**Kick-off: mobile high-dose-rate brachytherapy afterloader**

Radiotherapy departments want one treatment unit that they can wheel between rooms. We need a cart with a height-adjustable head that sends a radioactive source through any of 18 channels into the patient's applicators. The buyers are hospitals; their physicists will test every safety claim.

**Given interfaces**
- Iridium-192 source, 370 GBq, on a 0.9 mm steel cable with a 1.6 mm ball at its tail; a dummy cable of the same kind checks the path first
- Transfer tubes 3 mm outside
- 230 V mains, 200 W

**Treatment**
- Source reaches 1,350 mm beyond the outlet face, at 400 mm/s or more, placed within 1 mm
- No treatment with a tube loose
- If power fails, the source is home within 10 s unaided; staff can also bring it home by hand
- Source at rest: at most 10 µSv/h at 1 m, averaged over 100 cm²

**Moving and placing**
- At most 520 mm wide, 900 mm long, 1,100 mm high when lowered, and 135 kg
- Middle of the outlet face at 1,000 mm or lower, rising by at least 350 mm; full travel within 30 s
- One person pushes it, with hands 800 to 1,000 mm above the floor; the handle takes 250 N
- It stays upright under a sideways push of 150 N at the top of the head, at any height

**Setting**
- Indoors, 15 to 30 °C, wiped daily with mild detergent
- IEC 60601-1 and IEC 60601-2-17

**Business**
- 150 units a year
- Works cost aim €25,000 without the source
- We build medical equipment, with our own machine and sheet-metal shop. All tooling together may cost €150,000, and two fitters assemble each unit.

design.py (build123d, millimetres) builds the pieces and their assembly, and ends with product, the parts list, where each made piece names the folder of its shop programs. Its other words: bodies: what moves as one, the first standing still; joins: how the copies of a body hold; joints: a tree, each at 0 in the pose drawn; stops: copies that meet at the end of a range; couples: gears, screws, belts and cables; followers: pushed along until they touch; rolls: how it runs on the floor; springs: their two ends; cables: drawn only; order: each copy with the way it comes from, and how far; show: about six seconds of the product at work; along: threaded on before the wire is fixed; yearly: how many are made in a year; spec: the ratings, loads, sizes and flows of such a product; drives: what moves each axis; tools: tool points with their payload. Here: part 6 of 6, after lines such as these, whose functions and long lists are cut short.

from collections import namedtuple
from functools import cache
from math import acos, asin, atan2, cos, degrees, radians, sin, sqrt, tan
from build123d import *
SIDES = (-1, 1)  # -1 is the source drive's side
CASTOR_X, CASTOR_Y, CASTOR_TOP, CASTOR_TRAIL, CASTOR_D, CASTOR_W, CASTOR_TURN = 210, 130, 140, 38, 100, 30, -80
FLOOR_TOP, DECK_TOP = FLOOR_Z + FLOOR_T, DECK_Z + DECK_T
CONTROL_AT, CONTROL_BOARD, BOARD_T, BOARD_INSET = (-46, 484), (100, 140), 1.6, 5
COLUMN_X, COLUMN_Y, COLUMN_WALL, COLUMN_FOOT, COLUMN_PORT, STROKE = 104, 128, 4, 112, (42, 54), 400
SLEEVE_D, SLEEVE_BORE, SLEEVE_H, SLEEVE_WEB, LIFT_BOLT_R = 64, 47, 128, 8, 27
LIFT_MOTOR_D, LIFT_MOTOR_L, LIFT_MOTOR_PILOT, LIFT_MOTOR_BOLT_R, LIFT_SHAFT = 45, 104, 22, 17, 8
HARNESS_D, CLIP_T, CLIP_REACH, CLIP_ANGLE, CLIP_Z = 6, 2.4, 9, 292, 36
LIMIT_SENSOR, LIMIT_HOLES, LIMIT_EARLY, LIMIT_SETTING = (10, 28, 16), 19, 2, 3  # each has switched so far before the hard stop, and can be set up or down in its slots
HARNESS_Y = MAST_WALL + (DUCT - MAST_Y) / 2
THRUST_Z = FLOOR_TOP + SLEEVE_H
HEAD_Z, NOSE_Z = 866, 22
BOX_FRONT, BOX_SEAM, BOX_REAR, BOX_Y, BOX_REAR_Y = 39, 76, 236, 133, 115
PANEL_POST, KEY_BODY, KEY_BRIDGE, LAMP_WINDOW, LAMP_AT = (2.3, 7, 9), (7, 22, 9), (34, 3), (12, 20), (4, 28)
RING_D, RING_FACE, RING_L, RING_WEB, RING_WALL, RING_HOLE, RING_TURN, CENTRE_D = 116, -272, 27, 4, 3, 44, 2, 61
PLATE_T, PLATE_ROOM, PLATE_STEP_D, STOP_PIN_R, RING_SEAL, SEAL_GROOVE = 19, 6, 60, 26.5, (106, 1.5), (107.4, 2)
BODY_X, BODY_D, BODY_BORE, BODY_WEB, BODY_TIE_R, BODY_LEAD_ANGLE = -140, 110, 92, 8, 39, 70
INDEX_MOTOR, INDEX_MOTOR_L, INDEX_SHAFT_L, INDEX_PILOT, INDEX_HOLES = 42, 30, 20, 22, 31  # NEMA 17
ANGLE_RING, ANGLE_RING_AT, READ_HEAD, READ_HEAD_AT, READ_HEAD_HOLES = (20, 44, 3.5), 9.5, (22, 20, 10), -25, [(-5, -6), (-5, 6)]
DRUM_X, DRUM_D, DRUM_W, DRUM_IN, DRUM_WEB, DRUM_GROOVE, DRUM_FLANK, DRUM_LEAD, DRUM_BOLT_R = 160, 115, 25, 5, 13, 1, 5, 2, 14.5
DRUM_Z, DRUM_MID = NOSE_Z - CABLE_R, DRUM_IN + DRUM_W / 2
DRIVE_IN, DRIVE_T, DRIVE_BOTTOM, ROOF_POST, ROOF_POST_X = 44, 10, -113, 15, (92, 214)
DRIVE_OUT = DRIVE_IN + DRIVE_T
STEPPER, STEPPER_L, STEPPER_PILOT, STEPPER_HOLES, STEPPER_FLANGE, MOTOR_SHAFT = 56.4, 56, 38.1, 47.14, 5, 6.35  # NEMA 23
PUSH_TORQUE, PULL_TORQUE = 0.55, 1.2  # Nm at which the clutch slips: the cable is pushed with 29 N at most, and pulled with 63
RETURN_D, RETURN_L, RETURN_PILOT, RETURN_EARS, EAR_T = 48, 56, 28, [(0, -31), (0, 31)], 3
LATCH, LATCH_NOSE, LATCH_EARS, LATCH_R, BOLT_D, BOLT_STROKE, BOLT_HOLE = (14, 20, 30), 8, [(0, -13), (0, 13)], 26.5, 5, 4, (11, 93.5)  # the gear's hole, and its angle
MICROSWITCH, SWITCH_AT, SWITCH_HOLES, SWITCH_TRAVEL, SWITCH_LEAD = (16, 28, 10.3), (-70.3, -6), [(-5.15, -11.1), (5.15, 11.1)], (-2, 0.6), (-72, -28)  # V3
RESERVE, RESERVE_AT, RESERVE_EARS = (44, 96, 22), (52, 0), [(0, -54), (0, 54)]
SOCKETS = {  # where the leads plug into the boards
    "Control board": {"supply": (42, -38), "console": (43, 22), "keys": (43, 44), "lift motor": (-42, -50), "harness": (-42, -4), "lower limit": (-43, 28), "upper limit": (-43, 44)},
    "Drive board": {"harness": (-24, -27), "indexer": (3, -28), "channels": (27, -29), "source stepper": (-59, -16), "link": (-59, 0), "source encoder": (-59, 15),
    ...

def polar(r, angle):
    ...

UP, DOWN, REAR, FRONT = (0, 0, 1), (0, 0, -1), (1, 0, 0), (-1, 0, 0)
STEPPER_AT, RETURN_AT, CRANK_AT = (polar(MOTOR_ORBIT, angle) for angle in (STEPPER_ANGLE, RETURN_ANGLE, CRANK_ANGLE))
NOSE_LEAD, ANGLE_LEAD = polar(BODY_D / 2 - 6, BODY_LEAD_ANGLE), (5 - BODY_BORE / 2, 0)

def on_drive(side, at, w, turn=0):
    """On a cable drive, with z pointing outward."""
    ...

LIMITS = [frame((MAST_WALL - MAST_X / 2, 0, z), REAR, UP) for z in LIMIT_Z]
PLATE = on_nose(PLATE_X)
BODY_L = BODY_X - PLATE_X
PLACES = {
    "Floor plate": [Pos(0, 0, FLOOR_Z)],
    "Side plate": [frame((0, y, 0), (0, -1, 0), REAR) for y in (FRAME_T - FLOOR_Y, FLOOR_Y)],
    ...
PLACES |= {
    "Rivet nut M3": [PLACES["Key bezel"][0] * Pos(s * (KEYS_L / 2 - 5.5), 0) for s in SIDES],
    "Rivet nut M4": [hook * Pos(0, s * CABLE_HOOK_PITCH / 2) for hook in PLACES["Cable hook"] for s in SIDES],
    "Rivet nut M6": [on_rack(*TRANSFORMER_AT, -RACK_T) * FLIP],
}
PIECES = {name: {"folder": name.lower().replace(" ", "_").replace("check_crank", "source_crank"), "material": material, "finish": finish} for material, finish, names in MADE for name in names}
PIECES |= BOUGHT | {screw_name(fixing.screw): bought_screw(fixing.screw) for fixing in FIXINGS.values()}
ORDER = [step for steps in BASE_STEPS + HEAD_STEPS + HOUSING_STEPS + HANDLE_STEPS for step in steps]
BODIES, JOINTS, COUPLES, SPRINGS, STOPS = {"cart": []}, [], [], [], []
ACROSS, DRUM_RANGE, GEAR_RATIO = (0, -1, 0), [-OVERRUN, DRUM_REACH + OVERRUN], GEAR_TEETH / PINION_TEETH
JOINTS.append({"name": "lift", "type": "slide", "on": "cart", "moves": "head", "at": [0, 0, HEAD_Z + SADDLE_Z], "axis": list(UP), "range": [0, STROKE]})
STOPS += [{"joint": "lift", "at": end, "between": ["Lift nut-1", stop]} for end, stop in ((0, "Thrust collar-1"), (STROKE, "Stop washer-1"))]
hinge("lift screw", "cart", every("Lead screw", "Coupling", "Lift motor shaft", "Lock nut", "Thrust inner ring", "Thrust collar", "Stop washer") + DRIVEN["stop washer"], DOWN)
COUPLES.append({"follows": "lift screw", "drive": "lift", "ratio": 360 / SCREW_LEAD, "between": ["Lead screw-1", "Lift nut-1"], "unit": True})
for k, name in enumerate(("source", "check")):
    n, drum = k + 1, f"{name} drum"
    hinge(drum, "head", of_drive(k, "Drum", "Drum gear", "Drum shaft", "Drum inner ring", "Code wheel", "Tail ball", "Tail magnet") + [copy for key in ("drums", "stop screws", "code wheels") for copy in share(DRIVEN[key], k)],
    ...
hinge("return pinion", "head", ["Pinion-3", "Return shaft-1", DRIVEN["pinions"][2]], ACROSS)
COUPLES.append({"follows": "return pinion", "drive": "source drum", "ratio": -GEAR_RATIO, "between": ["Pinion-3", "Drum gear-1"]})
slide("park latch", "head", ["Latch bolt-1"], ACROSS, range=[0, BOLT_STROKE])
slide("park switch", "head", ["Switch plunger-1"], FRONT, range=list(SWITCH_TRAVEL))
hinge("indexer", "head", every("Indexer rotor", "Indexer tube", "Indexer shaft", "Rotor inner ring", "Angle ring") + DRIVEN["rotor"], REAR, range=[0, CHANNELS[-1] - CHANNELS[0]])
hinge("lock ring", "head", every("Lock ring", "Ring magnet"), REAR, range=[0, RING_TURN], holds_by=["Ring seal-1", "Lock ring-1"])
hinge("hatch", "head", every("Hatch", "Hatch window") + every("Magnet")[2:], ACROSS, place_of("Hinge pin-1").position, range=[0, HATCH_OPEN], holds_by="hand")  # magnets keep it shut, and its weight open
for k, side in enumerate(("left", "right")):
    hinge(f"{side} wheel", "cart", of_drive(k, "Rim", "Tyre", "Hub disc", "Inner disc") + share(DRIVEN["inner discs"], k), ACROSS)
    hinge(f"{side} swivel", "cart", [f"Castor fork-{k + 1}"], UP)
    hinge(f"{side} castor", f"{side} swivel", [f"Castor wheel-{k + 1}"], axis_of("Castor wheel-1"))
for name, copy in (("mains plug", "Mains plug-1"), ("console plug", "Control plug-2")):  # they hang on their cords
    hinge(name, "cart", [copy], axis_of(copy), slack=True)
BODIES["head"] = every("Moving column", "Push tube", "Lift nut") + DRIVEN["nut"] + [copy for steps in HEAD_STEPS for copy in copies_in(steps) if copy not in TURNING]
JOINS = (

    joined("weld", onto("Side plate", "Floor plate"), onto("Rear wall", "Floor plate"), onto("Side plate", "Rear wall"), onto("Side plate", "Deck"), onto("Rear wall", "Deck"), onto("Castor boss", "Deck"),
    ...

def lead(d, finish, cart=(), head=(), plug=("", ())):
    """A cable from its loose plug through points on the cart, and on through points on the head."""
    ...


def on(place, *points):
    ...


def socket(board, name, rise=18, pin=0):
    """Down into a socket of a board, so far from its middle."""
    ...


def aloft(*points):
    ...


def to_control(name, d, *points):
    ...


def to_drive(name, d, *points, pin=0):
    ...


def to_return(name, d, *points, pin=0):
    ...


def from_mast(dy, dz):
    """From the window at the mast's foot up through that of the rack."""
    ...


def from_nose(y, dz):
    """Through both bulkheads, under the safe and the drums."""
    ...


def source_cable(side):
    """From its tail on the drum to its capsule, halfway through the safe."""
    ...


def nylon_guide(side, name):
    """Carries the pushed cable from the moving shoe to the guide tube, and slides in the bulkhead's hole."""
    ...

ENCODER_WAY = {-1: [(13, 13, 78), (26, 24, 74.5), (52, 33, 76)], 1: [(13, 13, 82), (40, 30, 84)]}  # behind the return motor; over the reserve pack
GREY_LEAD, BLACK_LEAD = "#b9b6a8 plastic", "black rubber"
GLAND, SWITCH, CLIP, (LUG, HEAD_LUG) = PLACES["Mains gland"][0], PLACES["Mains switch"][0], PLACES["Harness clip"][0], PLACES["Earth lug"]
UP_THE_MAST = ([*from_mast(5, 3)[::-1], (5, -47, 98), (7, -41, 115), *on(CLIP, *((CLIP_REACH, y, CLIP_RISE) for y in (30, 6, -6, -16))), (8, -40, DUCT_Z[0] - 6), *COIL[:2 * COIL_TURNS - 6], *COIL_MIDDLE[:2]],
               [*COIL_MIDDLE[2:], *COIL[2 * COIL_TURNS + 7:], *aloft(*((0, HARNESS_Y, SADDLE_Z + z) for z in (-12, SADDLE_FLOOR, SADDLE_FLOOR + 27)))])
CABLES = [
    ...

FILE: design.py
    to_control("lift motor", 5, (0, -8, THRUST_Z - SLEEVE_WEB - LIFT_MOTOR_L), (0, -12, FLOOR_TOP + 11), (0, -SLEEVE_D / 2 + 4, FLOOR_TOP + 10), *from_mast(-1, -6), (98, -104, 436)),
    *(to_control(name, 3, *on(sensor, (-LIMIT_SENSOR[0] / 2, 0, 8), (-14, 0, 8)), (-33 + k, -21 - 4 * k, sensor.position.Z - 30), (-33 + k, -21 - 4 * k, 250), (-26 + k, -27 - k, 150), (-14, -40 + k, 108), *from_mast(-7, 3.5 * k),
                 (104, -110 + k, 470))
      for k, (name, sensor) in enumerate(zip(("lower limit", "upper limit"), LIMITS))),
    lead(2.4, "#9bb52e plastic", [*on(LUG, (0, 15, 4.5), (-3, 34, 10)), (80, -120, 400), (90, -114, 432), *UP_THE_MAST[0]],  # the harness's earth core
         [*UP_THE_MAST[1], *aloft((-8, HARNESS_Y, -97), (-15, HARNESS_Y, -106)), *on(HEAD_LUG, (0, 20, 11), (0, 15, 3))]),
    lead(HARNESS_D, BLACK_LEAD, [*socket("Control board", "harness", 26)[::-1], (100, -106, 452), *UP_THE_MAST[0]],
         [*UP_THE_MAST[1], *aloft((14, -32, -84), (40, -24, -92), (BOX_SEAM - 6, -14, -109), (DRUM_X, -16, -111), (BOX_REAR - 4, -22, -108), (BOX_REAR + 28, -24, -102)),
          *socket("Drive board", "harness")]),
    *(to_drive(f"{name} stepper", 4, *on(on_drive(s, STEPPER_AT, DRIVE_OUT), (STEPPER / 2, 0, 40), (50, 0, 38)), *aloft((BOX_REAR + 22, s * 80, -76))) for s, name in zip(SIDES, ("source", "check"))),
    *(to_drive(f"{name} encoder", 3, *aloft(*((DRUM_X + u, s * w, DRUM_Z + v) for u, v, w in ENCODER_WAY[s]), (BOX_REAR + 18, s * 78, -30))) for s, name in zip(SIDES, ("source", "check"))),
    to_return("return motor", 4, *on(PLACES["Return motor"][0], (RETURN_D / 2, 0, 40)), *aloft((BOX_REAR + 8, -92, -30), (BOX_REAR + 20, -66, -2))),
    to_return("latch", 4, *on(PLACES["Park latch"][0], (0, LATCH[1] / 2, 18), (3, 18, 17.5), (10, 24, 17), (20, 26.5, 16), (46, 27, 14), (76, 42, 16)), *aloft((BOX_REAR + 4, -80, 14), (BOX_REAR + 20, -56, 30))),
    *(to_return("park switch", 1.6, *on(on_drive(-1, SWITCH_LEAD, DRIVE_IN) * Pos(s, 0, 0), (0, 8, -5), (0, 2, -6), (0, 0, -2), (0, 0, DRIVE_T + 2), (8, 14, 20), (32, 46 - 2 * s, 20), (56, 54 - s, 18), (92, 55 - s, 18), (122, 73 - s, 20)),
                *aloft((BOX_REAR + 8, -80, 24 - s), (BOX_REAR + 26, -44, 38 - s)), pin=1.25 * s) for s in SIDES),
    to_return("reserve", 4, *on(PLACES["Reserve pack"][0], (RESERVE[0] / 2, -34, 11)), *aloft((BOX_REAR + 12, 64, 2), (BOX_REAR + 24, 50, 4))),
    to_drive("link", 4, *socket("Return board", "link", 14)[::-1], *aloft((BOX_REAR + 30, -24, -18), (BOX_REAR + 32, -44, -44))),
    to_drive("indexer", 4, *aloft((BODY_X + 22, 0, NOSE_Z - INDEX_MOTOR / 2), (BODY_X + 34, 0, -28)), *from_nose(0, 0)),
    to_drive("channels", 3, *on(PLACES["Channel board"][0], *((x, SOCKETS["Channel board"]["channels"][1] + y, BOARD_T + 1.6) for x, y in ((2, 0), (8, 1), (14, 3.5)))),
             *on(PLATE, (*NOSE_LEAD, PLATE_T + 1), (*NOSE_LEAD, PLATE_T - 4), (*NOSE_LEAD, 0), (*polar(BODY_D / 2 + 4, BODY_LEAD_ANGLE), -14), (*polar(BODY_D / 2 + 6, 100), -60), (*polar(BODY_D / 2 + 6, 125), -BODY_L - 4)),
             *aloft((-105, 28, -30)), *from_nose(12, 0)),
    to_drive("angle", 4, *on(PLACES["Indexer body"][0], (READ_HEAD_AT - READ_HEAD[0] / 2, 0, BODY_WEB + 6), (*ANGLE_LEAD, BODY_WEB + 1), (*ANGLE_LEAD, -6)), *aloft((-112, 6, -30)), *from_nose(6, 0),
             *aloft((BOX_REAR + 30, 48, -74))),
    to_drive("reference", 2.5, *on(PLACES["Reference sensor"][0], (0, 0, -4), (0, 0, -14)), *from_nose(-6, 0), *aloft((BOX_REAR + 34, -18, -50)), pin=2),
    *(to_drive("reference", 1.3, *on(PLACES["Reference lamp"][0], (x, 0, -4), (x, 12, -8)), *aloft((x - 97, -38, 28), (x - 96, -42, -2), (x - 94, -26, -30)), *from_nose(x - 6, 6), *aloft((BOX_REAR + 36, x - 22, -52)), pin=x - 2) for x in SIDES),
    to_drive("detector", 2.5, *on(PLACES["Radiation detector"][0], (0, 0, 48), (0, 8, 56)), *aloft((-124, 40, 64), (-118, 48, 22), (-110, 42, -16), (-98, 18, -38)), *from_nose(6, 6), *aloft((BOX_REAR + 34, 20, -50))),
    to_drive("panel", 4, *socket("Panel board", "panel", -14)[::-1], *aloft((BOX_REAR + 36, 12, 0))),
    *(lead(1.3, "red plastic", head=[*on(PLACES["Stop key"][0], (-KEY_BODY[0] / 2, s * 1.27, -6), (-8, s * 1.27, -6.5)), *on(PLACES["Panel board"][0], (SOCKETS["Panel board"]["stop key"][0], s * 1.27, BOARD_T))]) for s in SIDES),
    *(cable for s, name in zip(SIDES, ("source", "check")) for cable in (source_cable(s), nylon_guide(s, name))),
]

product = {
    "name": "Mobile HDR brachytherapy afterloader",
    "yearly": 150,
    "pieces": PIECES,
    "bodies": BODIES,
    "joins": JOINS,
    "joints": JOINTS,
    "couples": COUPLES,
    "followers": [{"joint": "park switch", "between": ["Switch plunger-1", "Stop arm-1"], "toward": -1}],
    "stops": STOPS,
    "springs": SPRINGS,
    "cables": CABLES,
    "rolls": {"along": list(FRONT), "wheels": [["left wheel", "Tyre-1"], ["right wheel", "Tyre-2"], ["left castor", "Castor wheel-1"], ["right castor", "Castor wheel-2"]]},
    "drives": [  # lift: 3.6 Nm and 225 rpm on a Tr16x4; drums: what the clutch passes each way, through 3 to 1; indexer: direct
        {"joint": "lift", "by": ["Lift motor-1", "Lift motor shaft-1"], "rated": 2000, "peak": 3000, "speed": 15},
        {"joint": "source drum", "by": ["Stepper-1", "Stepper shaft-1"], "rated": round(PUSH_TORQUE * GEAR_RATIO, 2), "peak": round(PULL_TORQUE * GEAR_RATIO, 2), "speed": 500},
        {"joint": "check drum", "by": ["Stepper-2", "Stepper shaft-2"], "rated": round(PUSH_TORQUE * GEAR_RATIO, 2), "peak": round(PULL_TORQUE * GEAR_RATIO, 2), "speed": 500},
        {"joint": "indexer", "by": ["Indexer motor-1", "Indexer shaft-1"], "rated": 0.15, "peak": 0.2, "speed": 120},
        {"joint": "park latch", "by": ["Park latch-1", "Latch bolt-1"], "rated": 5, "peak": 8, "speed": 100},
    ],
    "tools": [{"on": "Channel plate-1", "at": [RING_FACE, 0, HEAD_Z + NOSE_Z], "payload_kg": 1}],  # 18 transfer tubes
    "order": ORDER,
    "show": [
        {"move": {"left swivel": -CASTOR_TURN, "right swivel": -CASTOR_TURN}, "seconds": 0.4},
        {"move": {"roll": 300}, "seconds": 1},
        {"move": {"lift": STROKE}, "seconds": 1.4},
        {"move": {"lock ring": RING_TURN, "hatch": 100, "indexer": 104}, "seconds": 0.8},
        {"move": {"check drum": 1440}, "seconds": 0.6},
        {"move": {"check drum": 0}, "seconds": 0.6},
        {"move": {"park latch": BOLT_STROKE}, "seconds": 0.1},
        {"move": {"source drum": 1440}, "seconds": 0.6},
        {"move": {"source drum": 0}, "seconds": 0.6},
        {"move": {"park latch": 0, "hatch": 0, "indexer": 0, "lift": 0}, "seconds": 1.2},
    ],
    "spec": {"size": [800, 460, 980], "grams": 120000, "volts": 230, "watts": 200, "loads": [{"on": "Crossbar-1", "newtons": 250, "way": list(FRONT)}]},
}
